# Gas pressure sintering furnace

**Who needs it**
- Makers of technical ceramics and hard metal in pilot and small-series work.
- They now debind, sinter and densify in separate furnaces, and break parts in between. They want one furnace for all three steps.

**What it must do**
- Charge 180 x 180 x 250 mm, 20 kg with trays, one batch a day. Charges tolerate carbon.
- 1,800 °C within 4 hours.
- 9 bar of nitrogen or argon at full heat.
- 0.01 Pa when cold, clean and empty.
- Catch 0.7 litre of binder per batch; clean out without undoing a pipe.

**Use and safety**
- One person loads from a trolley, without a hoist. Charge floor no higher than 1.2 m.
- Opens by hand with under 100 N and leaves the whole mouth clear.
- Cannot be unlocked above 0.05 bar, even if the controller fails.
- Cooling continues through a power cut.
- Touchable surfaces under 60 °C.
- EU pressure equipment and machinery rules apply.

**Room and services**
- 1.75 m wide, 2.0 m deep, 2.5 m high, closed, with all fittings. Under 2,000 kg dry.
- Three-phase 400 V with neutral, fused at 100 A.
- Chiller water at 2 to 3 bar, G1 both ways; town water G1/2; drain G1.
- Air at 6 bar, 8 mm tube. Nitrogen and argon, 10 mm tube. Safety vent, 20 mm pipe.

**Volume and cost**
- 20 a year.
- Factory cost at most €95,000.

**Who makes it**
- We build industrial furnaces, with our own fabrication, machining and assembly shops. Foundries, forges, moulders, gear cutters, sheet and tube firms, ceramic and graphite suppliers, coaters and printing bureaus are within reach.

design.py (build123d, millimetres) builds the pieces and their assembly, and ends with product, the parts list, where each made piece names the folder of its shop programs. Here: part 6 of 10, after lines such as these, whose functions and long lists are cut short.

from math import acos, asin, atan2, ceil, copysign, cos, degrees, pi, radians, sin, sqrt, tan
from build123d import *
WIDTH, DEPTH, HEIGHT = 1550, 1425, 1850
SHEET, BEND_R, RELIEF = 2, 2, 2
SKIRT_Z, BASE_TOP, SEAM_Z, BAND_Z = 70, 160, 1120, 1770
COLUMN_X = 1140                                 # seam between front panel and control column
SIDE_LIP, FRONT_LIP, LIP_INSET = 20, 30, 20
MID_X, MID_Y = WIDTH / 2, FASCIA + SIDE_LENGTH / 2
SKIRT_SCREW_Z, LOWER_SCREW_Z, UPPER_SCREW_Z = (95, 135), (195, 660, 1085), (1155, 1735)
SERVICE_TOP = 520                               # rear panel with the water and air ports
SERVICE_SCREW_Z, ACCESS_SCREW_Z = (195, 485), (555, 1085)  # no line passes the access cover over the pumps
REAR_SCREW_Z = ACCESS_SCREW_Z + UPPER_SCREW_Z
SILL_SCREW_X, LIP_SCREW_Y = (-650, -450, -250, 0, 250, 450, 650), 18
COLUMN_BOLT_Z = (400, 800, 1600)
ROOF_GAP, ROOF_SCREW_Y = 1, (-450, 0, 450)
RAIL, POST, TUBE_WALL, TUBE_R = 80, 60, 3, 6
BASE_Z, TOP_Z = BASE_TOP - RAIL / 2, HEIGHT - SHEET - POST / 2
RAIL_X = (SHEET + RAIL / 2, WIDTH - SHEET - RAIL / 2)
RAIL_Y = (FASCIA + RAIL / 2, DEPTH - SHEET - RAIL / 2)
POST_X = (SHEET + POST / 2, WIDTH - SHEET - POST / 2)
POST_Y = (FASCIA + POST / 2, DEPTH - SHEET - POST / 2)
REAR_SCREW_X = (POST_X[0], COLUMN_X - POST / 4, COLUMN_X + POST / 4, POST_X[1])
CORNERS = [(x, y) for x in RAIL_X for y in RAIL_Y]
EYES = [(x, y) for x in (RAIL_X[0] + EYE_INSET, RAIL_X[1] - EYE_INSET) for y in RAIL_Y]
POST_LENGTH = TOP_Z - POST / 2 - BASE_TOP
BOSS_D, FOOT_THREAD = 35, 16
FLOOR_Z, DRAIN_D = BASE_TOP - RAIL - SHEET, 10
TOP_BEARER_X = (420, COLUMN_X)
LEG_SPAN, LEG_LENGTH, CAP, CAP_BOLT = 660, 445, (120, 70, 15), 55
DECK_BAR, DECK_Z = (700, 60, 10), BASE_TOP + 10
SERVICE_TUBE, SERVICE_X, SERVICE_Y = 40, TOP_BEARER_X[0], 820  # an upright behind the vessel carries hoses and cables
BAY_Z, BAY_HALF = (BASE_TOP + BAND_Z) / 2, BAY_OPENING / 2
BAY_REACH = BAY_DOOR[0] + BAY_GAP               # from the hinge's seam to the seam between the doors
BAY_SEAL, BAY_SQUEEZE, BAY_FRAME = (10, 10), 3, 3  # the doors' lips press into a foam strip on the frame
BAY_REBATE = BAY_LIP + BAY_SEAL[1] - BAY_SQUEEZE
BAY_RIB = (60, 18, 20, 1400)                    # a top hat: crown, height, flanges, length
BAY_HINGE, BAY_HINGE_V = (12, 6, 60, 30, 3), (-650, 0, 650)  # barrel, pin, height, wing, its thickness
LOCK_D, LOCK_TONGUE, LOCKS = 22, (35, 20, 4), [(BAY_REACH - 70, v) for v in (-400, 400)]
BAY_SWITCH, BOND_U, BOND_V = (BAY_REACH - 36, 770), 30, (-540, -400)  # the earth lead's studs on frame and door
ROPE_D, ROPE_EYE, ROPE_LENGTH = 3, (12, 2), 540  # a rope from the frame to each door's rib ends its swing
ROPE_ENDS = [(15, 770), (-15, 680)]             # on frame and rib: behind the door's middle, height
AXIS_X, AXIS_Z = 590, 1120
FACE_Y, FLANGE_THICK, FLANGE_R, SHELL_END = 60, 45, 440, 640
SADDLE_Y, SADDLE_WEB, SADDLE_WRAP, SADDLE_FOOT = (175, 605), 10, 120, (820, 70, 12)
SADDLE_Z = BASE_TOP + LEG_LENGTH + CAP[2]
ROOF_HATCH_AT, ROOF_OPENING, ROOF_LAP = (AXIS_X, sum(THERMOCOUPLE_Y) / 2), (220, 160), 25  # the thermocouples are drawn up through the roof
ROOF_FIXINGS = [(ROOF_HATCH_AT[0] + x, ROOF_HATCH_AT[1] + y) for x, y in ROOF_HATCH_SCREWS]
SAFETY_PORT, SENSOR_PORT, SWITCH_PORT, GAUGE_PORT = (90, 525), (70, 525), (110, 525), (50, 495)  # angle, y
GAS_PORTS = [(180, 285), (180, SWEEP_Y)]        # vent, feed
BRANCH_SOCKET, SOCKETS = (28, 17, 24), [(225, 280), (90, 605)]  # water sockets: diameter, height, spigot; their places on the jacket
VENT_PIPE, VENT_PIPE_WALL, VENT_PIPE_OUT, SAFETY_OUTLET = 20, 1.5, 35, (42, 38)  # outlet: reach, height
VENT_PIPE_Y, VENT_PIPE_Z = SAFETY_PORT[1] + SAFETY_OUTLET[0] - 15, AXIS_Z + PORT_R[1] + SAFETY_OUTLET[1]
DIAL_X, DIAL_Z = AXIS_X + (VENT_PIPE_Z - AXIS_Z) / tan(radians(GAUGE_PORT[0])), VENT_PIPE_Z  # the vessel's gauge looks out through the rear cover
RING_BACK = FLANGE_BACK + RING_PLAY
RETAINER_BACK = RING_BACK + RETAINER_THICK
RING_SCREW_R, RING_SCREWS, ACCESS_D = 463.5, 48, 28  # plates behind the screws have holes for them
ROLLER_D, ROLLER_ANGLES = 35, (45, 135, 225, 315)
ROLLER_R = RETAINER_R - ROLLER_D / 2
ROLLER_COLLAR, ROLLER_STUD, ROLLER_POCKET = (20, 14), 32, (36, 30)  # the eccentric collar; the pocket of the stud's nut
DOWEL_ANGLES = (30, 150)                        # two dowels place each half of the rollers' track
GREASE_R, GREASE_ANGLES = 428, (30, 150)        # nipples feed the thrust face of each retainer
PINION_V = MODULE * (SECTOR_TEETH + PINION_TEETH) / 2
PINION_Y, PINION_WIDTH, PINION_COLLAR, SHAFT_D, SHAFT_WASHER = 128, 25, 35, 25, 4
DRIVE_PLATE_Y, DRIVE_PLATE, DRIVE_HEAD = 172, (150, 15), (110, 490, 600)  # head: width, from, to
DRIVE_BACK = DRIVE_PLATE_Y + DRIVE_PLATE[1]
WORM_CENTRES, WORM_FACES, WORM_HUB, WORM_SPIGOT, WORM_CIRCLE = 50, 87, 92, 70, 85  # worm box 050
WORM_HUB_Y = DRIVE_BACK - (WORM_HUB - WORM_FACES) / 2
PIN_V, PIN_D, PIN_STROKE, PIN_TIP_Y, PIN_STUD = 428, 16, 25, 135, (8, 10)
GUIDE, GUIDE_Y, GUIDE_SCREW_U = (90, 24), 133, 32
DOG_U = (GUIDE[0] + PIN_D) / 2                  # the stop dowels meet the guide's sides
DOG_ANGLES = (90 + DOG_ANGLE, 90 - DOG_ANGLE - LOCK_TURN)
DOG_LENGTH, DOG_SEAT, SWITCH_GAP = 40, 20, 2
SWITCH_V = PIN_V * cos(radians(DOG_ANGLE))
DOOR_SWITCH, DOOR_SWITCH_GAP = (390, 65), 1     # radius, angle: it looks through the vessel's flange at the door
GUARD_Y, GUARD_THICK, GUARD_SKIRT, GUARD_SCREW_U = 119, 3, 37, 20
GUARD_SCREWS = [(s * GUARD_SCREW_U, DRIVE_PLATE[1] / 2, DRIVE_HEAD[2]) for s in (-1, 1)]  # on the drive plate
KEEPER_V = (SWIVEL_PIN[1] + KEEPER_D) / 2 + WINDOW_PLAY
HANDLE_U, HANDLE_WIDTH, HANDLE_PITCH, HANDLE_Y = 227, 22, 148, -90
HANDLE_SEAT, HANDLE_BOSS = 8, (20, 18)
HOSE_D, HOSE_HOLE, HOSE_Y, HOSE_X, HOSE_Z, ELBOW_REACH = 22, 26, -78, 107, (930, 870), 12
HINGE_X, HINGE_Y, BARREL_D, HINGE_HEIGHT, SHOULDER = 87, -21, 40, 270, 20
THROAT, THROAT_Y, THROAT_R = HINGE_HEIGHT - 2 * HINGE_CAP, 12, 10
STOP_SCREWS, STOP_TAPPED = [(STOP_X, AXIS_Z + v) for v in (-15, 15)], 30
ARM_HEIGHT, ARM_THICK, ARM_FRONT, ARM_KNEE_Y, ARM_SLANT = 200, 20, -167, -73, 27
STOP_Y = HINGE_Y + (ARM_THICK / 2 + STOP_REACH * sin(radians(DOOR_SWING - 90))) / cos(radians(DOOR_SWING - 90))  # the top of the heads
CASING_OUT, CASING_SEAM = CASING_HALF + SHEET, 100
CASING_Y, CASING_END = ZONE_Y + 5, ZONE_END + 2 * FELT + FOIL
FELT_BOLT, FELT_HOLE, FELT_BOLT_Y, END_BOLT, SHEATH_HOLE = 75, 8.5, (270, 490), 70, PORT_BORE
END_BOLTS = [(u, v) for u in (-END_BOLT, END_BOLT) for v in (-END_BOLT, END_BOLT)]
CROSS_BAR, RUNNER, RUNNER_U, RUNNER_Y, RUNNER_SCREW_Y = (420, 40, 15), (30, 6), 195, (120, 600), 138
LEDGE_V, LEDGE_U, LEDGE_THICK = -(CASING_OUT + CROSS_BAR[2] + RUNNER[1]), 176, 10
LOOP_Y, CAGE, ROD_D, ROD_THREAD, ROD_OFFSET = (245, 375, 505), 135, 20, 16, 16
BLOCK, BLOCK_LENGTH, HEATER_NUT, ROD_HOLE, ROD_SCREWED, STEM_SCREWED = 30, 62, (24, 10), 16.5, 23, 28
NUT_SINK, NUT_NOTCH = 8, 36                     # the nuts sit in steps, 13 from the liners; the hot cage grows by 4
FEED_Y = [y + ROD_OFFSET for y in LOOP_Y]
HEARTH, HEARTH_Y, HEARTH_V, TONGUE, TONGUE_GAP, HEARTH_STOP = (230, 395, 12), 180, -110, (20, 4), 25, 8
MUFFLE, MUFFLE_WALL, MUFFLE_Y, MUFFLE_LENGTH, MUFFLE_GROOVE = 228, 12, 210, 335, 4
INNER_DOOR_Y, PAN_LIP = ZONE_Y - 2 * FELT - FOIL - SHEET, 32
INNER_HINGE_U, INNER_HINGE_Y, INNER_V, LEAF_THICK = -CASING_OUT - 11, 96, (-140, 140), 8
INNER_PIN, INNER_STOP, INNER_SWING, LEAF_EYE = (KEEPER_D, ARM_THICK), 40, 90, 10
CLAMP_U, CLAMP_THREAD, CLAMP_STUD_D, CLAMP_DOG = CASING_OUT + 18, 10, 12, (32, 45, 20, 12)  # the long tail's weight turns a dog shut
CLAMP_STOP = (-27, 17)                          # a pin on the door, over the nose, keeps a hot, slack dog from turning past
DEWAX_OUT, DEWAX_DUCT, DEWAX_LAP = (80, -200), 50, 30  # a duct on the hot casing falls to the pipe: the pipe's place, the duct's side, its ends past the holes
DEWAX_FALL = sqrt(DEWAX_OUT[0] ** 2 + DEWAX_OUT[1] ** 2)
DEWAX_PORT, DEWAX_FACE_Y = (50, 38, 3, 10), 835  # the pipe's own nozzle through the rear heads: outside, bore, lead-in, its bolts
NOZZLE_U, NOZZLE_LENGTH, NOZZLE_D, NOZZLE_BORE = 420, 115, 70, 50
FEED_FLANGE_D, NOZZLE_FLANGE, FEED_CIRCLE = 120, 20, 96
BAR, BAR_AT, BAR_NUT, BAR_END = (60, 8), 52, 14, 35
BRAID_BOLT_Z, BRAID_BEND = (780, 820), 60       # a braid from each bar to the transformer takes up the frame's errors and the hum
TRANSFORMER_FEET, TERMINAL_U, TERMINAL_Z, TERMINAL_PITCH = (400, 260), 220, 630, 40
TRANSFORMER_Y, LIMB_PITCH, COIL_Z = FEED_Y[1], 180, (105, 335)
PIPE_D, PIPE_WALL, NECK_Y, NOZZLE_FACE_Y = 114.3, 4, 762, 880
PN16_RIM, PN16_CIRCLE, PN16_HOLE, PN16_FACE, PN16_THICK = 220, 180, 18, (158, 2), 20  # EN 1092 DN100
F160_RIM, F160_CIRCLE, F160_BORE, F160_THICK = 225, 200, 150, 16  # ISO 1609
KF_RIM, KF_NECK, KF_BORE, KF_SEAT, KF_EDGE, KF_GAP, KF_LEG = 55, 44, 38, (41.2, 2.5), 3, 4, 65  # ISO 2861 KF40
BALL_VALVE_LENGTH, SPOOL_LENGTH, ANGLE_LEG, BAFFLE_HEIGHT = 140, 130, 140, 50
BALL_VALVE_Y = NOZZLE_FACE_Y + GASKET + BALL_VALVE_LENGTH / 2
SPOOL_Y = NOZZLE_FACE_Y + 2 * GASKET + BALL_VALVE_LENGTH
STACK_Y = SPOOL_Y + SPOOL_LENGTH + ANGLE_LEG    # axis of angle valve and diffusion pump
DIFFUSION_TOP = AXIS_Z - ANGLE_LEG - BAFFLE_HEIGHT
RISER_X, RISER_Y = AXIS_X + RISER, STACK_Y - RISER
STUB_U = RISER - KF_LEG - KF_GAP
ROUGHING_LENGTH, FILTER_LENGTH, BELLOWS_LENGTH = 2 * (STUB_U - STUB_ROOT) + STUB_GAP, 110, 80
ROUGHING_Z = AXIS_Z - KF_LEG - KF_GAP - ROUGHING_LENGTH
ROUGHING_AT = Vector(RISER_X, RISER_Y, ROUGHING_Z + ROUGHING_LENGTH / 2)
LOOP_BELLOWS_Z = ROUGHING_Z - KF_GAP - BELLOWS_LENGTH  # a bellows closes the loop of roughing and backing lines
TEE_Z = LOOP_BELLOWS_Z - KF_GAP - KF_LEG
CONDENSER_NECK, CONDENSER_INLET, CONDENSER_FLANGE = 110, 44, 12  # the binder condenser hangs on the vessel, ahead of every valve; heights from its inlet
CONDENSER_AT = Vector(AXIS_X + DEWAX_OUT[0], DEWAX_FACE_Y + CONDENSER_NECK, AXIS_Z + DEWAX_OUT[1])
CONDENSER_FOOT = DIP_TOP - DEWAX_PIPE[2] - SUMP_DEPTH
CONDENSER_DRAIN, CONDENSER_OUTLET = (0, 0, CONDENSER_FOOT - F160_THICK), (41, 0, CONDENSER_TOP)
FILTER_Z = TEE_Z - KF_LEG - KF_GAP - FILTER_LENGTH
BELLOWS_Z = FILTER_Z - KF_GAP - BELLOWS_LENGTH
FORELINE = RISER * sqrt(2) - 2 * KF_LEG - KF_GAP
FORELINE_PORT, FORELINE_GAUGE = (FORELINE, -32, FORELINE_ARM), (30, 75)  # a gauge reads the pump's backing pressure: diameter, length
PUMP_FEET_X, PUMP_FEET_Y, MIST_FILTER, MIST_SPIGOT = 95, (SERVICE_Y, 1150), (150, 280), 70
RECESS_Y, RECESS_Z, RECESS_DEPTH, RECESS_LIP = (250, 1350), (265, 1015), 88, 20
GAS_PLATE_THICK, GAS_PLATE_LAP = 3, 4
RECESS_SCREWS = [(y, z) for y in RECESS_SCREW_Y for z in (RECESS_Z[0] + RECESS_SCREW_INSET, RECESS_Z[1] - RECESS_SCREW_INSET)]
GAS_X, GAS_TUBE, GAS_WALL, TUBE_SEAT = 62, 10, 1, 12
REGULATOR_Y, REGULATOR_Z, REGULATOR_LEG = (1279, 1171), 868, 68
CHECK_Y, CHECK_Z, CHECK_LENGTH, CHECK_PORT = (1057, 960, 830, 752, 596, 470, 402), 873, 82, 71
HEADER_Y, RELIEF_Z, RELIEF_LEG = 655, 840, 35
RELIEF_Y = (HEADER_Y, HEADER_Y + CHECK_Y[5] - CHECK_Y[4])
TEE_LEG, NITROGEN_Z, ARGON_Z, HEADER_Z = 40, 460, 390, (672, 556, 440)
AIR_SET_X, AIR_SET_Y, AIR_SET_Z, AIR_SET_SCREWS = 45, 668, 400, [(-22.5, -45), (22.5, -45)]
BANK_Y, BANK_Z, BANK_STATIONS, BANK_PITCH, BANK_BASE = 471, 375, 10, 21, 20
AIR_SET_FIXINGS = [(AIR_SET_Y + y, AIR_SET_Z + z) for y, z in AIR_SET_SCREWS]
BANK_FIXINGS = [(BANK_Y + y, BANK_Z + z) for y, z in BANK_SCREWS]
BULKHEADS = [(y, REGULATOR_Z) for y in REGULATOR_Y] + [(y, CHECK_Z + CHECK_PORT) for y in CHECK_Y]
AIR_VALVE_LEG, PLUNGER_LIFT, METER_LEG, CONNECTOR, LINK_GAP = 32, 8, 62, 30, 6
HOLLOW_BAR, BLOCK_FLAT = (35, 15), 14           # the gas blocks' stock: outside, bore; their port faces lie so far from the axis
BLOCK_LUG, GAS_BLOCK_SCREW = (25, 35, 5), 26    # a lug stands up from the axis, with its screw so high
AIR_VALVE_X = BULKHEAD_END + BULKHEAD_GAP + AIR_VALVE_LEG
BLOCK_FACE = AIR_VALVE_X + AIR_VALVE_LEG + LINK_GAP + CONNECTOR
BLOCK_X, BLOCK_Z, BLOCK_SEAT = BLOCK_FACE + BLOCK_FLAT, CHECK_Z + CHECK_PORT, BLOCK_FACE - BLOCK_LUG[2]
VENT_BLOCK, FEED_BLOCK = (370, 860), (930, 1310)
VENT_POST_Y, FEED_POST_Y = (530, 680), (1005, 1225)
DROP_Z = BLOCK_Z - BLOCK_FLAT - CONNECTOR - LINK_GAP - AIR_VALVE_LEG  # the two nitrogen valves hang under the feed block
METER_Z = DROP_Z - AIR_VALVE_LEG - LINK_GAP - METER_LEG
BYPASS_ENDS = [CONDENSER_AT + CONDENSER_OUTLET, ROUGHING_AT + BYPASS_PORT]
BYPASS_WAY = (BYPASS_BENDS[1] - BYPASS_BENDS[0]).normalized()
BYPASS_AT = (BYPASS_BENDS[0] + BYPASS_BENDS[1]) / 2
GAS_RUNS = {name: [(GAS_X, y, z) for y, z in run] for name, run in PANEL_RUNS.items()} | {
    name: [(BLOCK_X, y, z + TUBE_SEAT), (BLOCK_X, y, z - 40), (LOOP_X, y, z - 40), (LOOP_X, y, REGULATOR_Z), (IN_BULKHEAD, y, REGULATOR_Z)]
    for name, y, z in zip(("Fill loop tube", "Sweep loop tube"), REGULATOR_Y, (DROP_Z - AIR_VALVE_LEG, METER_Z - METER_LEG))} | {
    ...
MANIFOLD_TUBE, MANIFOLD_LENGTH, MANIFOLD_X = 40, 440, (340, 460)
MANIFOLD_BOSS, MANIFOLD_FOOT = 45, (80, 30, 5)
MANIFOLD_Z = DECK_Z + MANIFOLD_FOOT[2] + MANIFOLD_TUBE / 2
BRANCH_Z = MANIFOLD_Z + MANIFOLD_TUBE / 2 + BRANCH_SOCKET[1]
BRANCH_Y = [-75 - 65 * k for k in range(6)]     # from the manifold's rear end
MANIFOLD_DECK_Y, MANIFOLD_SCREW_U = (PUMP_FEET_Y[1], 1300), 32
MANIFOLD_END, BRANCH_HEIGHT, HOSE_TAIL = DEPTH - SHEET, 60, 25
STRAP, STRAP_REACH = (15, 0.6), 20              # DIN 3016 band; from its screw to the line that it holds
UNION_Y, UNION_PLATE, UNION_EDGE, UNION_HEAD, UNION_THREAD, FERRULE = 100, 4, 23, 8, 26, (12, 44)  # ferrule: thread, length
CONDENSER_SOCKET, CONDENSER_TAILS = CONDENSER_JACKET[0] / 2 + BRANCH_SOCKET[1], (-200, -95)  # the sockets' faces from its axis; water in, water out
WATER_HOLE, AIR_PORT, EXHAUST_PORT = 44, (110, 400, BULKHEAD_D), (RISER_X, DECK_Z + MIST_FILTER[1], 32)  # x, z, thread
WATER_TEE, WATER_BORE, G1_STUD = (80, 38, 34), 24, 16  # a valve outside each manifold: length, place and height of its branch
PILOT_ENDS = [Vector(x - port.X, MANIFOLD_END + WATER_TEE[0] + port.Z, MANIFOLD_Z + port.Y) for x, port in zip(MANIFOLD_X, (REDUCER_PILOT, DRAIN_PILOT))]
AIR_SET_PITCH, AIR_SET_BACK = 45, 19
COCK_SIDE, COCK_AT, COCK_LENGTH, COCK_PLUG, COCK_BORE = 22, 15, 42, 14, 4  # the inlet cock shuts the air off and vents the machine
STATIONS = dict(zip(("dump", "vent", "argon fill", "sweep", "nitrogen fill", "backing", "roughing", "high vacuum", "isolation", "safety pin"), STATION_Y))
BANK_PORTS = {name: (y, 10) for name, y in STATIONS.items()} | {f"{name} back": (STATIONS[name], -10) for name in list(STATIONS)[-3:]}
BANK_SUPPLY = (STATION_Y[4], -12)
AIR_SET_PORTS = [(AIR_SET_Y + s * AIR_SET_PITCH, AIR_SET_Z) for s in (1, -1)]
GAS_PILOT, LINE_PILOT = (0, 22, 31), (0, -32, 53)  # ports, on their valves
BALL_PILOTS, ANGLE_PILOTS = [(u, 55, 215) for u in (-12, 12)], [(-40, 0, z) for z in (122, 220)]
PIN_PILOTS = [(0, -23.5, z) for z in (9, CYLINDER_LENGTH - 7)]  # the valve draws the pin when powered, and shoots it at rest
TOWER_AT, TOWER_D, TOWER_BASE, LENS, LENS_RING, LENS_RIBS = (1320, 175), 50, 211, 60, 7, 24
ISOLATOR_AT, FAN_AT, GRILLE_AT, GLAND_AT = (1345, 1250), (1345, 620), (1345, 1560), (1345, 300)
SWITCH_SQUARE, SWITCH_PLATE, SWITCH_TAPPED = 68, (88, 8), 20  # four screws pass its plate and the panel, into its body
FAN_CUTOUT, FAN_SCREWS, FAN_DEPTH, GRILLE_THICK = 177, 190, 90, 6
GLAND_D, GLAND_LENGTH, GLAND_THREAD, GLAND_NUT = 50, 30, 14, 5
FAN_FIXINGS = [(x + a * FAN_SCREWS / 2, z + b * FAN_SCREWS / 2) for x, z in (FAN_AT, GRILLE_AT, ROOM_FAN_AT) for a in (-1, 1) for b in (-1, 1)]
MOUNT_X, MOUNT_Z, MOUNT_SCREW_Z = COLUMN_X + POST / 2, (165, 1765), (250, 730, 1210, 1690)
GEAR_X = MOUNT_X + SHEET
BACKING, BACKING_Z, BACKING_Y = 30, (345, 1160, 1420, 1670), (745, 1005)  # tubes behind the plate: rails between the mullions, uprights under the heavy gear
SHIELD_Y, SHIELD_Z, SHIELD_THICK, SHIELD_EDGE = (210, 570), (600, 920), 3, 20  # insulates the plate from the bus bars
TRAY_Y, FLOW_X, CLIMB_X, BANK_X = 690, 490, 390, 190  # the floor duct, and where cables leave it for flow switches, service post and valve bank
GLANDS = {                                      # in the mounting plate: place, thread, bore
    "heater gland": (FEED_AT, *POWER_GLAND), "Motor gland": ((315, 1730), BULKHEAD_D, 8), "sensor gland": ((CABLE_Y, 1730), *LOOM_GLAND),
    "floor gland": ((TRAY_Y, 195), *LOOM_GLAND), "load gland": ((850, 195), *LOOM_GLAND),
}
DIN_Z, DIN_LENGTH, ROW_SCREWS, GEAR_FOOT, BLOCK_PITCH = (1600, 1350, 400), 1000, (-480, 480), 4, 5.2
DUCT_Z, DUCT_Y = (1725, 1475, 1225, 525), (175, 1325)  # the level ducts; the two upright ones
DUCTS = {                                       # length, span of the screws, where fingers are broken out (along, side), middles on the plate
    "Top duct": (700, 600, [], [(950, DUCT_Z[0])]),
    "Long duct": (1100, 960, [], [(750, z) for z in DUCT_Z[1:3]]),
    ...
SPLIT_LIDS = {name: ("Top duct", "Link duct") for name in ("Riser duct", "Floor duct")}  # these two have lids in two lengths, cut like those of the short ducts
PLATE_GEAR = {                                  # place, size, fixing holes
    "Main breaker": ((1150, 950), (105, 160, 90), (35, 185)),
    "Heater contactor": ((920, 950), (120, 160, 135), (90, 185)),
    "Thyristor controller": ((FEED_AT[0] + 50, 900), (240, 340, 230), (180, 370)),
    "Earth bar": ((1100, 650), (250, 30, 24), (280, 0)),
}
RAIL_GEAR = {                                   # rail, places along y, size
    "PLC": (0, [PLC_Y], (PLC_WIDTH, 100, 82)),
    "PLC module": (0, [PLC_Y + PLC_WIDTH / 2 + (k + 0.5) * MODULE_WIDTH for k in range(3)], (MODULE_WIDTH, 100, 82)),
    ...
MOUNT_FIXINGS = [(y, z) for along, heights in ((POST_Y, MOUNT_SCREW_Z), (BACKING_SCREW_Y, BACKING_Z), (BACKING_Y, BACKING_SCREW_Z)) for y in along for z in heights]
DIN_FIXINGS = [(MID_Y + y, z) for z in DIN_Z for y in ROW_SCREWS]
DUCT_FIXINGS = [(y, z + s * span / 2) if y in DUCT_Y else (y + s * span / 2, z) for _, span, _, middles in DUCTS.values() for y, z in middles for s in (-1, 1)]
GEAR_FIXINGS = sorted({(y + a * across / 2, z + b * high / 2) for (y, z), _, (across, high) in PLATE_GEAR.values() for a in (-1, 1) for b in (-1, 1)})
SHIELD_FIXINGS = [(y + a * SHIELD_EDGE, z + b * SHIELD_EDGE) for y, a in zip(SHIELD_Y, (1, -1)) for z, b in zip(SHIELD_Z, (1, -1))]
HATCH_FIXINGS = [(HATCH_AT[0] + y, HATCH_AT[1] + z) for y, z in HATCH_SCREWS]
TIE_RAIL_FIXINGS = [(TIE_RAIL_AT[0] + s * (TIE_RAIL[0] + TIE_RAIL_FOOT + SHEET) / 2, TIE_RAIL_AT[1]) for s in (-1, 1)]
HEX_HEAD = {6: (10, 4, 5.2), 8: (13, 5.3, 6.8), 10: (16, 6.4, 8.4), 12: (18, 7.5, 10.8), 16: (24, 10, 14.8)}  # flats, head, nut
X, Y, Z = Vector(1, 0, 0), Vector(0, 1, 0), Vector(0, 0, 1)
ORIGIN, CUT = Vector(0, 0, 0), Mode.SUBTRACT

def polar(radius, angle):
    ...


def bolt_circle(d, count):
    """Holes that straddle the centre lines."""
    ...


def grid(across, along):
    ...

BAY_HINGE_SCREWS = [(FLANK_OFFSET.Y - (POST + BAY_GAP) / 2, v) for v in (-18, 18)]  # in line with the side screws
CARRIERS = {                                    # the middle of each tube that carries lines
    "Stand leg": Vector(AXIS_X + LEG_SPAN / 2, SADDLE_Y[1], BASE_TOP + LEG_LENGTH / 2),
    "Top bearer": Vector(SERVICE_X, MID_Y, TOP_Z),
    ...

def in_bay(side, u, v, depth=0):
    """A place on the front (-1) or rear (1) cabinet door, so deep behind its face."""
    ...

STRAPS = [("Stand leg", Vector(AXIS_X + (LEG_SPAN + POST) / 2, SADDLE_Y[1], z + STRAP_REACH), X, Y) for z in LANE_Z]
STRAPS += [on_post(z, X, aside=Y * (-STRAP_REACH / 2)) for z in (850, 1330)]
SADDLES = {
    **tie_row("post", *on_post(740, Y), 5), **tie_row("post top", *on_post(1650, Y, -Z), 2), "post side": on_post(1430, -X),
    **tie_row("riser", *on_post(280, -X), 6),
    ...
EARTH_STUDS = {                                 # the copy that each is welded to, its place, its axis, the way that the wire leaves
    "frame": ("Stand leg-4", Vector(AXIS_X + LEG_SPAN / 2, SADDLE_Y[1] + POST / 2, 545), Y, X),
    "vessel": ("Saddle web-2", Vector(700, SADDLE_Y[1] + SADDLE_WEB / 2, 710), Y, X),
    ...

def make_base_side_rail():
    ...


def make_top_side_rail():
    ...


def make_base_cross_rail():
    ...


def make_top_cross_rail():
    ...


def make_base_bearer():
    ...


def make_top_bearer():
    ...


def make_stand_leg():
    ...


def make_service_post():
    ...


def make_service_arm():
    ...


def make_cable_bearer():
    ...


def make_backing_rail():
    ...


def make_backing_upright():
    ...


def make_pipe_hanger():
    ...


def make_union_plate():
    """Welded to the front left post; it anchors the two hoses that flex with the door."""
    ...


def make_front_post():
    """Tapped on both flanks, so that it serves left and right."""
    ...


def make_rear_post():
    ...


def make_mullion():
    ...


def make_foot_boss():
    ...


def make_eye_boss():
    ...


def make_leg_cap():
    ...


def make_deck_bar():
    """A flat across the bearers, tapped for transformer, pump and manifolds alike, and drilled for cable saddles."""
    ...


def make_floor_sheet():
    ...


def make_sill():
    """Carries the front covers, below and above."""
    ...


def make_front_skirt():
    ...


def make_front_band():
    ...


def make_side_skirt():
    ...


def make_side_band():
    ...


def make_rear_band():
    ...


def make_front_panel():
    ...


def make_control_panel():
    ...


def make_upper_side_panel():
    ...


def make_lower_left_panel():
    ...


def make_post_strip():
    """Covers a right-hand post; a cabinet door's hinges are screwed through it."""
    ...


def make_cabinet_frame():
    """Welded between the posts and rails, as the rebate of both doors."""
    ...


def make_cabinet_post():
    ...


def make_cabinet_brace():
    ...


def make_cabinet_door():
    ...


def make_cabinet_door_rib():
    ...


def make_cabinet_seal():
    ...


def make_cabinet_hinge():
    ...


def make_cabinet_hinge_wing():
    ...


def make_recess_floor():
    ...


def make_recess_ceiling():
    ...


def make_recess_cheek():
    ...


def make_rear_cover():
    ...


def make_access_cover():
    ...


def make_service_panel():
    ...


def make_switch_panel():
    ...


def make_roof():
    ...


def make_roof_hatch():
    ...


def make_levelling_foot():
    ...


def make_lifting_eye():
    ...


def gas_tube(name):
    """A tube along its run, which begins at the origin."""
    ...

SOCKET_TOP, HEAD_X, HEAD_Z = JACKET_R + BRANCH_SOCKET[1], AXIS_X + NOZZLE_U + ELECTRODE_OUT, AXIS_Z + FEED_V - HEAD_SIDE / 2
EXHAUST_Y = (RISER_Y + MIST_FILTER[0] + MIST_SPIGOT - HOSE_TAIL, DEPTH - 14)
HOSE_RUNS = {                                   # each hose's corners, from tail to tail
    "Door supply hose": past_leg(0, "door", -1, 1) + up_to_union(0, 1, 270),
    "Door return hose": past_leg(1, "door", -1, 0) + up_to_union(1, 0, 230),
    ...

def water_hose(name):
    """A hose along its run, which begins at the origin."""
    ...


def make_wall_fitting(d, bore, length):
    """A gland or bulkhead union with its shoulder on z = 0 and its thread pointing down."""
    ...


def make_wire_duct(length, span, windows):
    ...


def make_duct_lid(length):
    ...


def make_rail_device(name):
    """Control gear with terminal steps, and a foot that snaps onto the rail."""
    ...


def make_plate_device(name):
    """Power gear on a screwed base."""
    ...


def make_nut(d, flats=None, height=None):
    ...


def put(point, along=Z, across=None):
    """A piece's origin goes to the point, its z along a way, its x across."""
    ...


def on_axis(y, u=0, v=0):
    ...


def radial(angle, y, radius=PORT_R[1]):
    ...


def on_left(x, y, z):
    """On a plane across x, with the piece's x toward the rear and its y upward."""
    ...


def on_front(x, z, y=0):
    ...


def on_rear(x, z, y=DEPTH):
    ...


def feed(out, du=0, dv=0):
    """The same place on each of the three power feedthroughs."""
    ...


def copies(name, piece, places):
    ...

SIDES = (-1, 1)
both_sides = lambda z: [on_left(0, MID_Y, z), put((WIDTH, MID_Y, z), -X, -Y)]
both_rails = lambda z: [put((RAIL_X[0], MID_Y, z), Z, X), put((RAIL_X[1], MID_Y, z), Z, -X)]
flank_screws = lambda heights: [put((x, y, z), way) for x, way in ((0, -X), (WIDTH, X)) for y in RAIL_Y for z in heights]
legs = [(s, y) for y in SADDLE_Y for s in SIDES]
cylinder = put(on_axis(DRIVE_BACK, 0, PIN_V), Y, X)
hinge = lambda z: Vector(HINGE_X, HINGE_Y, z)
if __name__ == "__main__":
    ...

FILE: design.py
    handle_feet = [on_axis(HANDLE_Y, HANDLE_U, s * HANDLE_PITCH / 2) for s in SIDES]
    felt_ways = [(way, y) for way in (-Z, -X, X, Z) for y in FELT_BOLT_Y]
    end_walls = lambda *fronts: [put(on_axis(y), Y) for y in fronts]
    inside, outside, nut_seat = CAGE - BLOCK / 2, CAGE + BLOCK / 2, CAGE + BLOCK / 2 - NUT_SINK
    feed_bolts = lambda out: [place for du, dv in bolt_circle(FEED_CIRCLE, 4) for place in feed(out, du, dv)]
    decks = [put(on_axis(MUFFLE_Y, 0, HEARTH_V), Z, X), put(on_axis(MUFFLE_Y, 0, HEARTH_V + MUFFLE), -Z, -X)]
    transformer = Vector(AXIS_X, TRANSFORMER_Y, DECK_Z)
    bar_feet = [Vector(AXIS_X + TERMINAL_U + s * TERMINAL_PITCH / 2, y, TERMINAL_Z + BAR[1]) for y in FEED_Y for s in SIDES]
    braid_bolts = lambda out, way: [put((AXIS_X + NOZZLE_U + BAR_AT + out, y + s * BAR[0] / 4, z), way) for y in FEED_Y for s in SIDES for z in BRAID_BOLT_Z]
    stack, riser = (lambda z: Vector(AXIS_X, STACK_Y, z)), (lambda z: Vector(RISER_X, RISER_Y, z))
    slant = (riser(0) - stack(0)).normalized()
    line_valves = [put(riser(AXIS_Z), Z, -X), put(stack(TEE_Z) + slant * FORELINE, Z, slant)]
    bypass_valve = put(BYPASS_AT, Z, -BYPASS_WAY)
    dewax_port, dewax_way = put(on_axis(DEWAX_FACE_Y, *DEWAX_OUT), Y, X), Vector(DEWAX_OUT[0], 0, DEWAX_OUT[1]) / DEWAX_FALL
    condenser_foot = CONDENSER_AT + Z * CONDENSER_FOOT
    condenser_sockets = [put(CONDENSER_AT + (-CONDENSER_SOCKET, 0, z), -X) for z in CONDENSER_TAILS]
    dewax_duct = put(on_axis(CASING_END + SHEET + DEWAX_DUCT / 2), dewax_way, Y)
    kf_joints = [put(on_axis(RISER_Y, s * (STUB_U + KF_GAP / 2)), X, Z) for s in SIDES]

    kf_joints += [put(riser(z - KF_GAP / 2), Z, X) for z in (AXIS_Z - KF_LEG, ROUGHING_Z, TEE_Z - KF_LEG, FILTER_Z, BELLOWS_Z)]
    kf_joints += [put(stack(TEE_Z - KF_LEG - KF_GAP / 2) + slant * FORELINE, Z, slant), put(riser(TEE_Z) - slant * (KF_LEG + KF_GAP / 2), slant, Z)]
    kf_joints += [put(riser(LOOP_BELLOWS_Z - KF_GAP / 2), Z, X)]
    gas = lambda y, z: Vector(GAS_X, y, z)
    tees = [put(gas(REGULATOR_Y[1], NITROGEN_Z), Z, X), put(gas(CHECK_Y[0], ARGON_Z), Z, -X), put(gas(HEADER_Y, HEADER_Z[0]), Z, -X),
            put(gas(HEADER_Y, HEADER_Z[1]), Z, X), put(gas(HEADER_Y, HEADER_Z[2]), -Y, X), put(gas(CHECK_Y[6], HEADER_Z[2]), -Y, X)]
    second_tubes = {"Short valve tube": [Y * (CHECK_Y[3] - CHECK_Y[0])], "Long valve tube": [Y * (CHECK_Y[2] - CHECK_Y[1])],
                    "Middle header tube": [Z * (HEADER_Z[2] - HEADER_Z[1])], "Relief tube": [Y * (RELIEF_Y[1] - RELIEF_Y[0])]}
    tubes = lambda name: copies(name, gas_tube(name), [Vector(GAS_RUNS[name][0]) + shift for shift in (ORIGIN, *second_tubes.get(name, ()))])
    valved, linked, trim_y = [CHECK_Y[k] for k in (0, 3, 6)], [CHECK_Y[k] for k in (2, 4, 5)], CHECK_Y[1]
    gas_valves = dict(zip(("argon fill", "vent", "dump", "nitrogen fill", "sweep"),
                          [put((AIR_VALVE_X, y, BLOCK_Z), Z, X) for y in valved] + [put((BLOCK_X, y, DROP_Z), X, Z) for y in REGULATOR_Y]))
    gas_valves["argon trim"] = put((AIR_VALVE_X, trim_y, BLOCK_Z), Z, -X)  # it shares the pilot air of the other argon valve
    short_links = [put((AIR_VALVE_X + AIR_VALVE_LEG - TUBE_SEAT, y, BLOCK_Z), X) for y in valved]
    short_links += [(BLOCK_X, y, DROP_Z + AIR_VALVE_LEG - TUBE_SEAT) for y in REGULATOR_Y] + [(BLOCK_X, REGULATOR_Y[1], METER_Z + METER_LEG - TUBE_SEAT)]
    short_links += [put((AIR_VALVE_X + AIR_VALVE_LEG - TUBE_SEAT, trim_y, BLOCK_Z), X)]
    block_ports = [put((BLOCK_FACE, y, BLOCK_Z), -X) for y in CHECK_Y] + [put((BLOCK_X, y, BLOCK_Z - BLOCK_FLAT), -Z) for y in REGULATOR_Y]
    block_posts = lambda x: [on_left(x, y, BLOCK_Z + GAS_BLOCK_SCREW) for y in VENT_POST_Y + FEED_POST_Y]
    branches = lambda x: [(x, MANIFOLD_END + y, BRANCH_Z) for y in BRANCH_Y]
    water_ports = [Vector(x, MANIFOLD_END, MANIFOLD_Z) for x in MANIFOLD_X]
    flush_ports = [put(at - Y * MANIFOLD_LENGTH, -Y, X) for at in water_ports]
    drain_valve = put(water_ports[1] + Y * WATER_TEE[0], Y, -X)
    tier = lambda k, rise=0: (*TOWER_AT, HEIGHT + TOWER_BASE + k * (LENS + LENS_RING) + rise)
    rail_gear = lambda name: copies(name, make_rail_device(name), [on_left(GEAR_X, y, DIN_Z[RAIL_GEAR[name][0]]) for y in RAIL_GEAR[name][1]])
    plate_gear = lambda name: copies(name, make_plate_device(name), [on_left(GEAR_X, *PLATE_GEAR[name][0])])
    duct_places = {name: [put((GEAR_X, y, z), X, Z if y in DUCT_Y else Y) for y, z in middles] for name, (*_, middles) in DUCTS.items()}
    duct_places["Floor duct"] = [Pos(AXIS_X, TRAY_Y, BASE_TOP)]
    ducts = lambda name: copies(name, make_wire_duct(*DUCTS[name][:3]), duct_places[name])
    lid_cuts = [(name, k, cut, place * Pos(X * (s * (length - DUCTS[cut][0]) / 2)))
                for name, (length, *_) in DUCTS.items() for k, place in enumerate(duct_places[name], 1) for s, cut in zip(SIDES, SPLIT_LIDS.get(name, [name]))]
    lids = lambda name: copies(f"{name} lid", make_duct_lid(DUCTS[name][0]), [place for *_, cut, place in lid_cuts if cut == name])
    loom_glands, gland_at = list(GLANDS)[2:], lambda name: [put((MOUNT_X, *GLANDS[name][0]), -X)]
    gland = lambda name: copies(name, make_wall_fitting(*GLANDS[name][1:], GLAND_LENGTH), gland_at(name))
    gland_nut = lambda d: make_nut(d, d + 6, GLAND_NUT)
    gland_nuts = lambda *names: [put((GEAR_X, *GLANDS[name][0]), X) for name in names]
    earth_studs = [put(at, way) for _, at, way, _ in EARTH_STUDS.values()]
    ring_switches = [put(on_axis(RETAINER_BACK + DOG_LENGTH - DOG_SEAT + SWITCH_GAP, s * DOG_U, SWITCH_V), Y) for s in SIDES]
    door_switch = put(on_axis(FACE_Y + DOOR_SWITCH_GAP, *polar(*DOOR_SWITCH)), Y)
    vacuum_gauge, flow_controller = put(on_axis(RISER_Y, -STUB_U - KF_GAP), -X, -Z), put((BLOCK_X, REGULATOR_Y[1], METER_Z), X, Z)
    diffusion_pump = put(stack(DIFFUSION_TOP), Z, slant)
    foreline_gauge, air_switch = diffusion_pump * put(FORELINE_PORT, -Y), put((AIR_SET_X + AIR_SET_BACK, AIR_SET_Y, AIR_SET_Z), X)
    on_bay = lambda spots, depth=0, way=-X: [put(in_bay(s, u, v, depth), way, Y * -s) for s in SIDES for u, v in spots]
    bay_hinges, bay_middle = on_bay([(0, v) for v in BAY_HINGE_V]), [(BAY_REACH / 2, 0)]
    bay_switches = on_bay([BAY_SWITCH], SHEET + SWITCH_GAP)
    rope_end = lambda end, depth, way: [put(in_bay(s, BAY_REACH / 2, end[1], depth) + Y * end[0], way, Y) for s in SIDES]
    rib_crown = SHEET + BAY_RIB[1]
    hoses = lambda name, *shifts: copies(name, water_hose(name), [Vector(HOSE_RUNS[name][0]) + shift for shift in (ORIGIN, *shifts)])
    next_phase = Y * (FEED_Y[1] - FEED_Y[0])
    hose_lines = [[Vector(p) + shift for p in run] for name, run in HOSE_RUNS.items() for shift in (ORIGIN, next_phase)[:1 + ("link" in name)]]
    hose_ends = [(end, (corner - end).normalized()) for line in hose_lines for end, corner in (line[:2], line[:-3:-1])]
    clip_at = lambda end, way: put(end + way * (HOSE_TAIL / 2), way, Y if abs(way.Z) > 0.5 else Z.cross(way))
    exhaust = [Vector(EXHAUST_PORT[0], y, EXHAUST_PORT[1]) for y in EXHAUST_Y]
    unions = lambda y, way: [put((HOSE_X, y, z), way) for z in HOSE_Z]
    straps = [put((2 * AXIS_X - at.X, at.Y, at.Z), -way, -along) for _, at, way, along in STRAPS[:3]] + [put(*place) for _, *place in STRAPS[1:]]
    hangers = [Vector(x + VENT_PIPE / 2 + STRAP[1], RAIL_Y[1] - SIDE_LIP + 2, VENT_PIPE_Z + STRAP_REACH) for x in (AXIS_X, DIAL_X)]
    hanger_straps = [put(hanger, -X, -Y) for hanger in hangers]
    saddles = [put(*place) for _, *place in SADDLES.values()]
    greased = [put(on_axis(RETAINER_BACK, *polar(GREASE_R, s * a)), Y) for s in (1, -1) for a in GREASE_ANGLES] + [put(hinge(AXIS_Z) + X * (BARREL_D / 2), X)]
    on_bank = lambda y, z: put((RECESS_DEPTH, BANK_Y + y, BANK_Z + z), X, Z)
    air_cock = on_rear(*AIR_PORT[:2], DEPTH + COCK_AT)
    air_fittings = {                            # the seat of each, by the line that ends there
        "bank elbows": {name: on_bank(*BANK_PORTS[name]) for name in STATIONS},
        "Long elbow": {name: on_bank(*port) for name, port in BANK_PORTS.items() if name not in STATIONS},
        "Main fitting": dict(zip(("filter", "lubricator", "bank"), [put((AIR_SET_X + AIR_SET_BACK, y, z), X) for y, z in AIR_SET_PORTS] + [on_bank(*BANK_SUPPLY)])),
        "Valve fitting": {"backing": line_valves[1] * put(LINE_PILOT, -Y),
                          **dict(zip(("high vacuum", "high vacuum back"), (put(stack(AXIS_Z) + port, -X) for port in ANGLE_PILOTS))),
                          **dict(zip(("isolation", "isolation back"), (put(on_axis(BALL_VALVE_Y) + port, Y) for port in BALL_PILOTS)))},
        "water pilot fittings": dict(zip(("reducer", "drain valve"), map(put, PILOT_ENDS))),
        "actuator elbows": {**dict(zip(("safety pin", "safety pin back"), (cylinder * put(port, -Y, -X) for port in PIN_PILOTS))), "roughing": line_valves[0] * put(LINE_PILOT, -Y, Z)},
        "Pilot elbow": {name: place * put(GAS_PILOT, Y, way) for (name, place), way in zip(gas_valves.items(), (Z, -Z, -Z, -X, -X))},
        "Pilot tee": {name: gas_valves["argon trim"] * put(GAS_PILOT, Y, way) for name, way in (("argon fill", -Z), ("argon link", Z))},
    }
    uses = {                                    # standard parts that serve in several places
        "Cover screw": {"side screws": flank_screws(SKIRT_SCREW_Z + LOWER_SCREW_Z + UPPER_SCREW_Z),
                        "rear screws": [on_rear(x, z) for x in REAR_SCREW_X for z in SERVICE_SCREW_Z + REAR_SCREW_Z],
                        "roof screws": [(x, MID_Y + y, HEIGHT) for x in RAIL_X for y in ROOF_SCREW_Y],
                        "sill screws": [put((MID_X + x, LIP_SCREW_Y, z), way) for z, way in ((BASE_TOP + SHEET, Z), (BAND_Z - SHEET, -Z)) for x in SILL_SCREW_X],
                        "hinge screws": on_bay([(u, at + v) for at in BAY_HINGE_V for u, v in BAY_HINGE_SCREWS], -BAY_HINGE[4], X),
                        "mounting screws": [on_left(GEAR_X, y, z) for y, z in MOUNT_FIXINGS],
                        "strap screws": [place * Pos(Z * (2 * STRAP[1])) for place in straps + hanger_straps]},
        "Small screw": {"recess screws": [put((RECESS_DEPTH - SHEET, y, z), -X) for y, z in RECESS_SCREWS],
                        "rail screws": [on_left(GEAR_X + thick, y, z) for thick, places in ((1, DIN_FIXINGS), (2, DUCT_FIXINGS + TIE_RAIL_FIXINGS)) for y, z in places],
                        "duct screws": [(AXIS_X + s * LEG_SPAN / 2, TRAY_Y, BASE_TOP + 2) for s in SIDES],
                        "shield screws": [put((MOUNT_X - SHIELD_THICK, y, z), -X) for y, z in SHIELD_FIXINGS],
                        "grille screws": [on_rear(x, z, DEPTH + GRILLE_THICK / 2) for x, z in FAN_FIXINGS]},
        "Fixing screw": {"guard screws": [on_axis(DRIVE_PLATE_Y, 0, GUARD_THICK) + at for at in GUARD_SCREWS],
                         "column screws": [put((COLUMN_X + SHEET, LIP_SCREW_Y, z), X) for z in COLUMN_BOLT_Z],
                         "air set screws": [put((RECESS_DEPTH - 3, y, z), -X) for y, z in AIR_SET_FIXINGS],
                         "gear screws": [on_left(GEAR_X + GEAR_FOOT, y, z) for y, z in GEAR_FIXINGS],
                         "frame screws": rope_end(ROPE_ENDS[0], BAY_REBATE - ROPE_EYE[1], X), "rib screws": rope_end(ROPE_ENDS[1], rib_crown + ROPE_EYE[1], -X),
                         "hatch screws": [on_left(GEAR_X + SHIELD_THICK, y, z) for y, z in HATCH_FIXINGS], "roof hatch screws": [(x, y, HEIGHT + SHEET) for x, y in ROOF_FIXINGS]},
        "Clinch nut": {"gear nuts": [put((MOUNT_X, y, z), -X) for y, z in GEAR_FIXINGS + HATCH_FIXINGS],
                       "frame nuts": rope_end(ROPE_ENDS[0], BAY_REBATE + BAY_FRAME, -X), "rib nuts": rope_end(ROPE_ENDS[1], rib_crown - SHEET, X),
                       "roof nuts": [put((x, y, HEIGHT - SHEET), -Z) for x, y in ROOF_FIXINGS], "column nuts": [put((COLUMN_X - SHEET, LIP_SCREW_Y, z), -X) for z in COLUMN_BOLT_Z]},
        "Manifold screw": {"water manifold screws": [(x + s * MANIFOLD_SCREW_U, y, DECK_Z + MANIFOLD_FOOT[2]) for x in MANIFOLD_X for y in MANIFOLD_DECK_Y for s in SIDES],
                           "gas block screws": block_posts(BLOCK_FACE), "handle screws": [put(foot - Y * HANDLE_SEAT, -Y) for foot in handle_feet]},
        "Transformer bolt": {"core bolts": [transformer + Vector(x, y, 8) for x, y in grid(*TRANSFORMER_FEET)], "terminal bolts": bar_feet},
        "Foot bolt": {"runner screws": [on_axis(RUNNER_SCREW_Y, s * RUNNER_U, LEDGE_V + RUNNER[1]) for s in SIDES],
                      "pump bolts": [(RISER_X + s * PUMP_FEET_X, y, DECK_Z + 8) for s in SIDES for y in PUMP_FEET_Y]},
        "Bulkhead nut": {"gas plate nuts": [put((RECESS_DEPTH + GAS_PLATE_THICK, y, z), X) for y, z in BULKHEADS], "tower nut": [put((*TOWER_AT, HEIGHT - SHEET), -Z)],
                         "roller nuts": [put(on_axis(FACE_Y + ROLLER_POCKET[1], *polar(ROLLER_R, a)), -Y) for a in ROLLER_ANGLES],
                         "motor gland nut": gland_nuts("Motor gland"), "air inlet nut": [on_front(*AIR_PORT[:2], DEPTH - SHEET)]},
        "Bank screw": {"bank screws": [put((RECESS_DEPTH - BANK_BASE, y, z), -X) for y, z in BANK_FIXINGS],
                       "switch screws": [on_rear(*ISOLATOR_AT) * Pos(x, y, SWITCH_PLATE[1]) for x, y in grid(SWITCH_SQUARE, SWITCH_SQUARE)]},
        "Mains gland": {"supply gland": [on_rear(*GLAND_AT)], "heater gland": gland_at("heater gland")},
        "Mains gland nut": {"supply gland nut": [on_front(*GLAND_AT, DEPTH - SHEET)], "heater gland nut": gland_nuts("heater gland")},
        "Control gland": {name: gland_at(name) for name in loom_glands},
        "Control gland nut": {"loom gland nuts": gland_nuts(*loom_glands), "exhaust outlet nut": [on_front(*EXHAUST_PORT[:2], DEPTH - SHEET)]},
        "Flange bolt": {"valve bolts": [put(on_axis(y, u, v), way, X) for y, way in ((NOZZLE_FACE_Y - PN16_THICK, -Y), (SPOOL_Y + PN16_THICK, Y)) for u, v in bolt_circle(PN16_CIRCLE, 8)],
                        "saddle bolts": [(AXIS_X + s * (LEG_SPAN / 2 + CAP_BOLT), y, SADDLE_Z + SADDLE_FOOT[2]) for s, y in legs]},
        "Spool bolt": {"spool bolts": [put(on_axis(SPOOL_Y + SPOOL_LENGTH - F160_THICK, u, v), -Y) for u, v in bolt_circle(F160_CIRCLE, 8)],
                       "shaft screw": [put(on_axis(WORM_HUB_Y + WORM_HUB + SHAFT_WASHER, 0, PINION_V), Y)],
                       "condenser bolts": [dewax_port * Pos(u, v, CONDENSER_FLANGE) for u, v in bolt_circle(FEED_CIRCLE, 4)],
                       "lid bolts": [condenser_foot + (x, y, F160_THICK) for x, y in bolt_circle(F160_CIRCLE, 8)]},
        "Guide screw": {"guide screws": [put(on_axis(DRIVE_BACK, s * GUIDE_SCREW_U, PIN_V), Y) for s in SIDES],
                        "door stop screws": [put((x, STOP_Y + 8, z), -Y) for x, z in STOP_SCREWS],
                        "motor screws": [put(on_axis(DRIVE_PLATE_Y, u, PINION_V + v), -Y) for u, v in bolt_circle(WORM_CIRCLE, 4)]},
        "Felt nut": {"felt nuts": [put(on_axis(y) + way * CASING_OUT, way) for way, y in felt_ways]
                     + [put(on_axis(y, u, v), way) for y, way in ((CASING_END + SHEET, Y), (INNER_DOOR_Y, -Y)) for u, v in END_BOLTS],
                     "door stop nuts": [put((x, THROAT_Y, z), -Y) for x, z in STOP_SCREWS]},
        "Stop dowel": {"ring stops": [put(on_axis(RETAINER_BACK - DOG_SEAT, *polar(PIN_V, a)), Y) for a in DOG_ANGLES],
                       "retainer dowels": [put(on_axis(RING_BACK - DOG_SEAT, *polar(RING_SCREW_R, s * a)), Y) for s in (1, -1) for a in DOWEL_ANGLES]},
        "Inner hinge pin": {"inner hinge pins": [on_axis(INNER_HINGE_Y + y, INNER_HINGE_U, v - LEAF_THICK) for y in (0, INNER_STOP) for v in INNER_V],
                            "clamp stops": [put(on_axis(INNER_DOOR_Y, CLAMP_U + CLAMP_STOP[0], v + CLAMP_STOP[1]), -Y) for v in INNER_V],
                            "keeper pins": [put(on_axis(ARM_FRONT, 0, s * KEEPER_V), Y) for s in SIDES]},
        "Branch socket": {"manifold sockets": branches(MANIFOLD_X[0]) + branches(MANIFOLD_X[1]), "jacket sockets": [radial(*socket, SOCKET_TOP) for socket in SOCKETS],
                          "condenser sockets": condenser_sockets},
        "Spool stub": {"spool stubs": [put(on_axis(RISER_Y, s * STUB_U), X * s) for s in SIDES], "roughing stubs": [put(ROUGHING_AT + Z * (s * ROUGHING_LENGTH / 2), Z * s) for s in SIDES]},
        "Hose nipple": {"jacket nipple": [radial(*SOCKETS[0], SOCKET_TOP)], "condenser nipples": condenser_sockets},
        "Cam lock nut": {"lock nuts": on_bay(LOCKS, SHEET), "union nuts": unions(UNION_Y - UNION_PLATE, -Y)},
        "Block plug": {"block plugs": [put((BLOCK_X, span[1], BLOCK_Z), Y) for span in (VENT_BLOCK, FEED_BLOCK)], "drain plug": [put(CONDENSER_AT + CONDENSER_DRAIN, -Z)]},
        "Valve fitting": {"actuator fittings": list(air_fittings["Valve fitting"].values()), "water pilot fittings": PILOT_ENDS},
        "Air elbow": {use: list(air_fittings[use].values()) for use in ("actuator elbows", "bank elbows")},

        "Door interlock switch": {"ring switches": ring_switches, "vessel door switch": [door_switch], "cabinet switches": bay_switches},
        "Switch nut": {"ring switch nuts": [put(on_axis(DRIVE_BACK, s * DOG_U, SWITCH_V), Y) for s in SIDES],
                       "door switch nut": [door_switch * Pos(Z * (FLANGE_THICK - DOOR_SWITCH_GAP))],
                       "cabinet switch nuts": on_bay([BAY_SWITCH], BAY_REBATE, X) + on_bay([BAY_SWITCH], BAY_REBATE + BAY_FRAME)},
        "Tube connector": {"block connectors": block_ports, "bypass connectors": BYPASS_ENDS},
        "Line connector": {"vessel connectors": [radial(*port) for port in GAS_PORTS], "end connectors": [put((BLOCK_X, span[0], BLOCK_Z), -Y) for span in (VENT_BLOCK, FEED_BLOCK)],
                           "gauge connector": [radial(*GAUGE_PORT)]},
    }
    all_uses = lambda name, piece: copies(name, piece, [place for places in uses[name].values() for place in places])

    assembly = Compound(children=[
        *copies("Base side rail", make_base_side_rail(), both_rails(BASE_Z)),  # Base side rail
        *copies("Base cross rail", make_base_cross_rail(), [(MID_X, y, BASE_Z) for y in RAIL_Y]),  # Base cross rail
        *copies("Base bearer", make_base_bearer(), [(AXIS_X + s * LEG_SPAN / 2, MID_Y, BASE_Z) for s in SIDES]),  # Base bearer
        *copies("Top side rail", make_top_side_rail(), both_rails(TOP_Z)),  # Top side rail
        *copies("Top cross rail", make_top_cross_rail(), [(MID_X, y, TOP_Z) for y in RAIL_Y]),  # Top cross rail
        *copies("Top bearer", make_top_bearer(), [(x, MID_Y, TOP_Z) for x in TOP_BEARER_X]),  # Top bearer
        *copies("Front post", make_front_post(), [(x, POST_Y[0], BASE_TOP) for x in POST_X]),  # Front post
        *copies("Rear post", make_rear_post(), [(x, POST_Y[1], BASE_TOP) for x in POST_X]),  # Rear post
        *copies("Mullion", make_mullion(), [(COLUMN_X, y, BASE_TOP) for y in POST_Y]),  # Mullion
        *copies("Backing rail", make_backing_rail(), [(MOUNT_X - BACKING / 2, MID_Y, z) for z in BACKING_Z]),  # Backing rail
        *copies("Backing upright", make_backing_upright(), [(MOUNT_X - BACKING / 2, y, BACKING_Z[0]) for y in BACKING_Y]),  # Backing upright
        *copies("Foot boss", make_foot_boss(), [(x, y, BASE_TOP - RAIL) for x, y in CORNERS]),  # Foot boss
        *copies("Eye boss", make_eye_boss(), [(x, y, TOP_Z - POST / 2) for x, y in EYES]),  # Eye boss
        *copies("Stand leg", make_stand_leg(), [put((AXIS_X + s * LEG_SPAN / 2, y, BASE_TOP + LEG_LENGTH / 2), Z, X * s) for s, y in legs]),  # Stand leg
        *copies("Leg cap", make_leg_cap(), [put((AXIS_X + s * LEG_SPAN / 2, y, BASE_TOP + LEG_LENGTH), Z, X * s) for s, y in legs]),  # Leg cap
        *copies("Deck bar", make_deck_bar(), [(AXIS_X, y, BASE_TOP) for y in (*(TRANSFORMER_Y + s * TRANSFORMER_FEET[1] / 2 for s in SIDES), PUMP_FEET_Y[0], *MANIFOLD_DECK_Y)]),  # Deck bar
        *copies("Floor sheet", make_floor_sheet(), [(MID_X, MID_Y, FLOOR_Z)]),  # Floor sheet
        *copies("Sill", make_sill(), [put((MID_X, 0, BASE_TOP), Z, X), put((MID_X, 0, BAND_Z), -Z, -X)]),  # Sill
        *copies("Service post", make_service_post(), [CARRIERS["Service post"]]),  # Service post
        *copies("Service arm", make_service_arm(), [CARRIERS["Service arm"]]),  # Service arm
        *copies("Cable bearer", make_cable_bearer(), [CARRIERS["Cable bearer"]]),  # Cable bearer
        *copies("Pipe hanger", make_pipe_hanger(), hangers),  # Pipe hanger
        *copies("Union plate", make_union_plate(), [(HOSE_X, UNION_Y, HOSE_Z[0])]),  # Union plate
        *copies("Levelling foot", make_levelling_foot(), [(x, y, 0) for x, y in CORNERS]),  # Levelling foot
        *copies("Foot nut", make_nut(FOOT_THREAD), [put((x, y, BASE_TOP - RAIL - k * HEX_HEAD[FOOT_THREAD][2]), -Z) for k in (0, 1) for x, y in CORNERS]),  # Foot nut
        *copies("Lifting eye", make_lifting_eye(), [(x, y, HEIGHT) for x, y in EYES]),  # Lifting eye

        *copies("Front skirt", make_front_skirt(), [(MID_X, 0, SKIRT_Z)]),  # Front skirt
        *copies("Side skirt", make_side_skirt(), both_sides(SKIRT_Z)),  # Side skirt
        *copies("Front band", make_front_band(), [(MID_X, 0, BAND_Z)]),  # Front band
        *copies("Side band", make_side_band(), both_sides(BAND_Z)),  # Side band
        *copies("Rear band", make_rear_band(), [on_front(MID_X, z, DEPTH) for z in (BAND_Z, BASE_TOP - RAIL)]),  # Rear band
        *copies("Front panel", make_front_panel(), [(COLUMN_X, 0, BASE_TOP)]),  # Front panel
        *copies("Control panel", make_control_panel(), [(COLUMN_X, 0, BASE_TOP)]),  # Control panel
        *copies("Upper side panel", make_upper_side_panel(), both_sides(SEAM_Z)[:1]),  # Upper side panel
        *copies("Lower left panel", make_lower_left_panel(), both_sides(BASE_TOP)[:1]),  # Lower left panel
        *copies("Recess floor", make_recess_floor(), [(0, RECESS_Y[0], RECESS_Z[0])]),  # Recess floor
        *copies("Recess ceiling", make_recess_ceiling(), [(0, RECESS_Y[0], RECESS_Z[1])]),  # Recess ceiling
        *copies("Recess cheek", make_recess_cheek(), [(0, y, RECESS_Z[0]) for y in (RECESS_Y[0] - SHEET, RECESS_Y[1])]),  # Recess cheek
        *copies("Rear cover", make_rear_cover(), [on_front(0, SEAM_Z, DEPTH)]),  # Rear cover
        *copies("Access cover", make_access_cover(), [on_front(0, SERVICE_TOP, DEPTH)]),  # Access cover
        *copies("Service panel", make_service_panel(), [on_front(0, BASE_TOP, DEPTH)]),  # Service panel
        *copies("Switch panel", make_switch_panel(), [on_front(0, BASE_TOP, DEPTH)]),  # Switch panel
        *copies("Roof", make_roof(), [(MID_X, 0, HEIGHT - SHEET)]),  # Roof
        *copies("Roof hatch", make_roof_hatch(), [(*ROOF_HATCH_AT, HEIGHT)]),  # Roof hatch
        *copies("Cabinet post", make_cabinet_post(), [(WIDTH - BAY_REBATE - BAY_FRAME - SERVICE_TUBE / 2, MID_Y, BASE_TOP + POST_LENGTH / 2)]),  # Cabinet post
        *copies("Cabinet brace", make_cabinet_brace(), [CARRIERS["Cabinet brace"]]),  # Cabinet brace
        *copies("Cabinet frame", make_cabinet_frame(), [put((WIDTH - BAY_REBATE, MID_Y, BAY_Z), -X, -Y)]),  # Cabinet frame
        *copies("Post strip", make_post_strip(), [on_left(WIDTH - SHEET, POST_Y[0], BASE_TOP), put((WIDTH, POST_Y[1], BASE_TOP), -X, -Y)]),  # Post strip
        *copies("Cabinet door", make_cabinet_door(), on_bay(bay_middle)),  # Cabinet door
        *copies("Cabinet door rib", make_cabinet_door_rib(), on_bay(bay_middle, SHEET)),  # Cabinet door rib
        *copies("Cabinet seal", make_cabinet_seal(), on_bay(bay_middle, BAY_REBATE)),  # Cabinet seal
        *copies("Cabinet hinge", make_cabinet_hinge(), bay_hinges),  # Cabinet hinge
        *copies("Cabinet hinge wing", make_cabinet_hinge_wing(), bay_hinges),  # Cabinet hinge wing
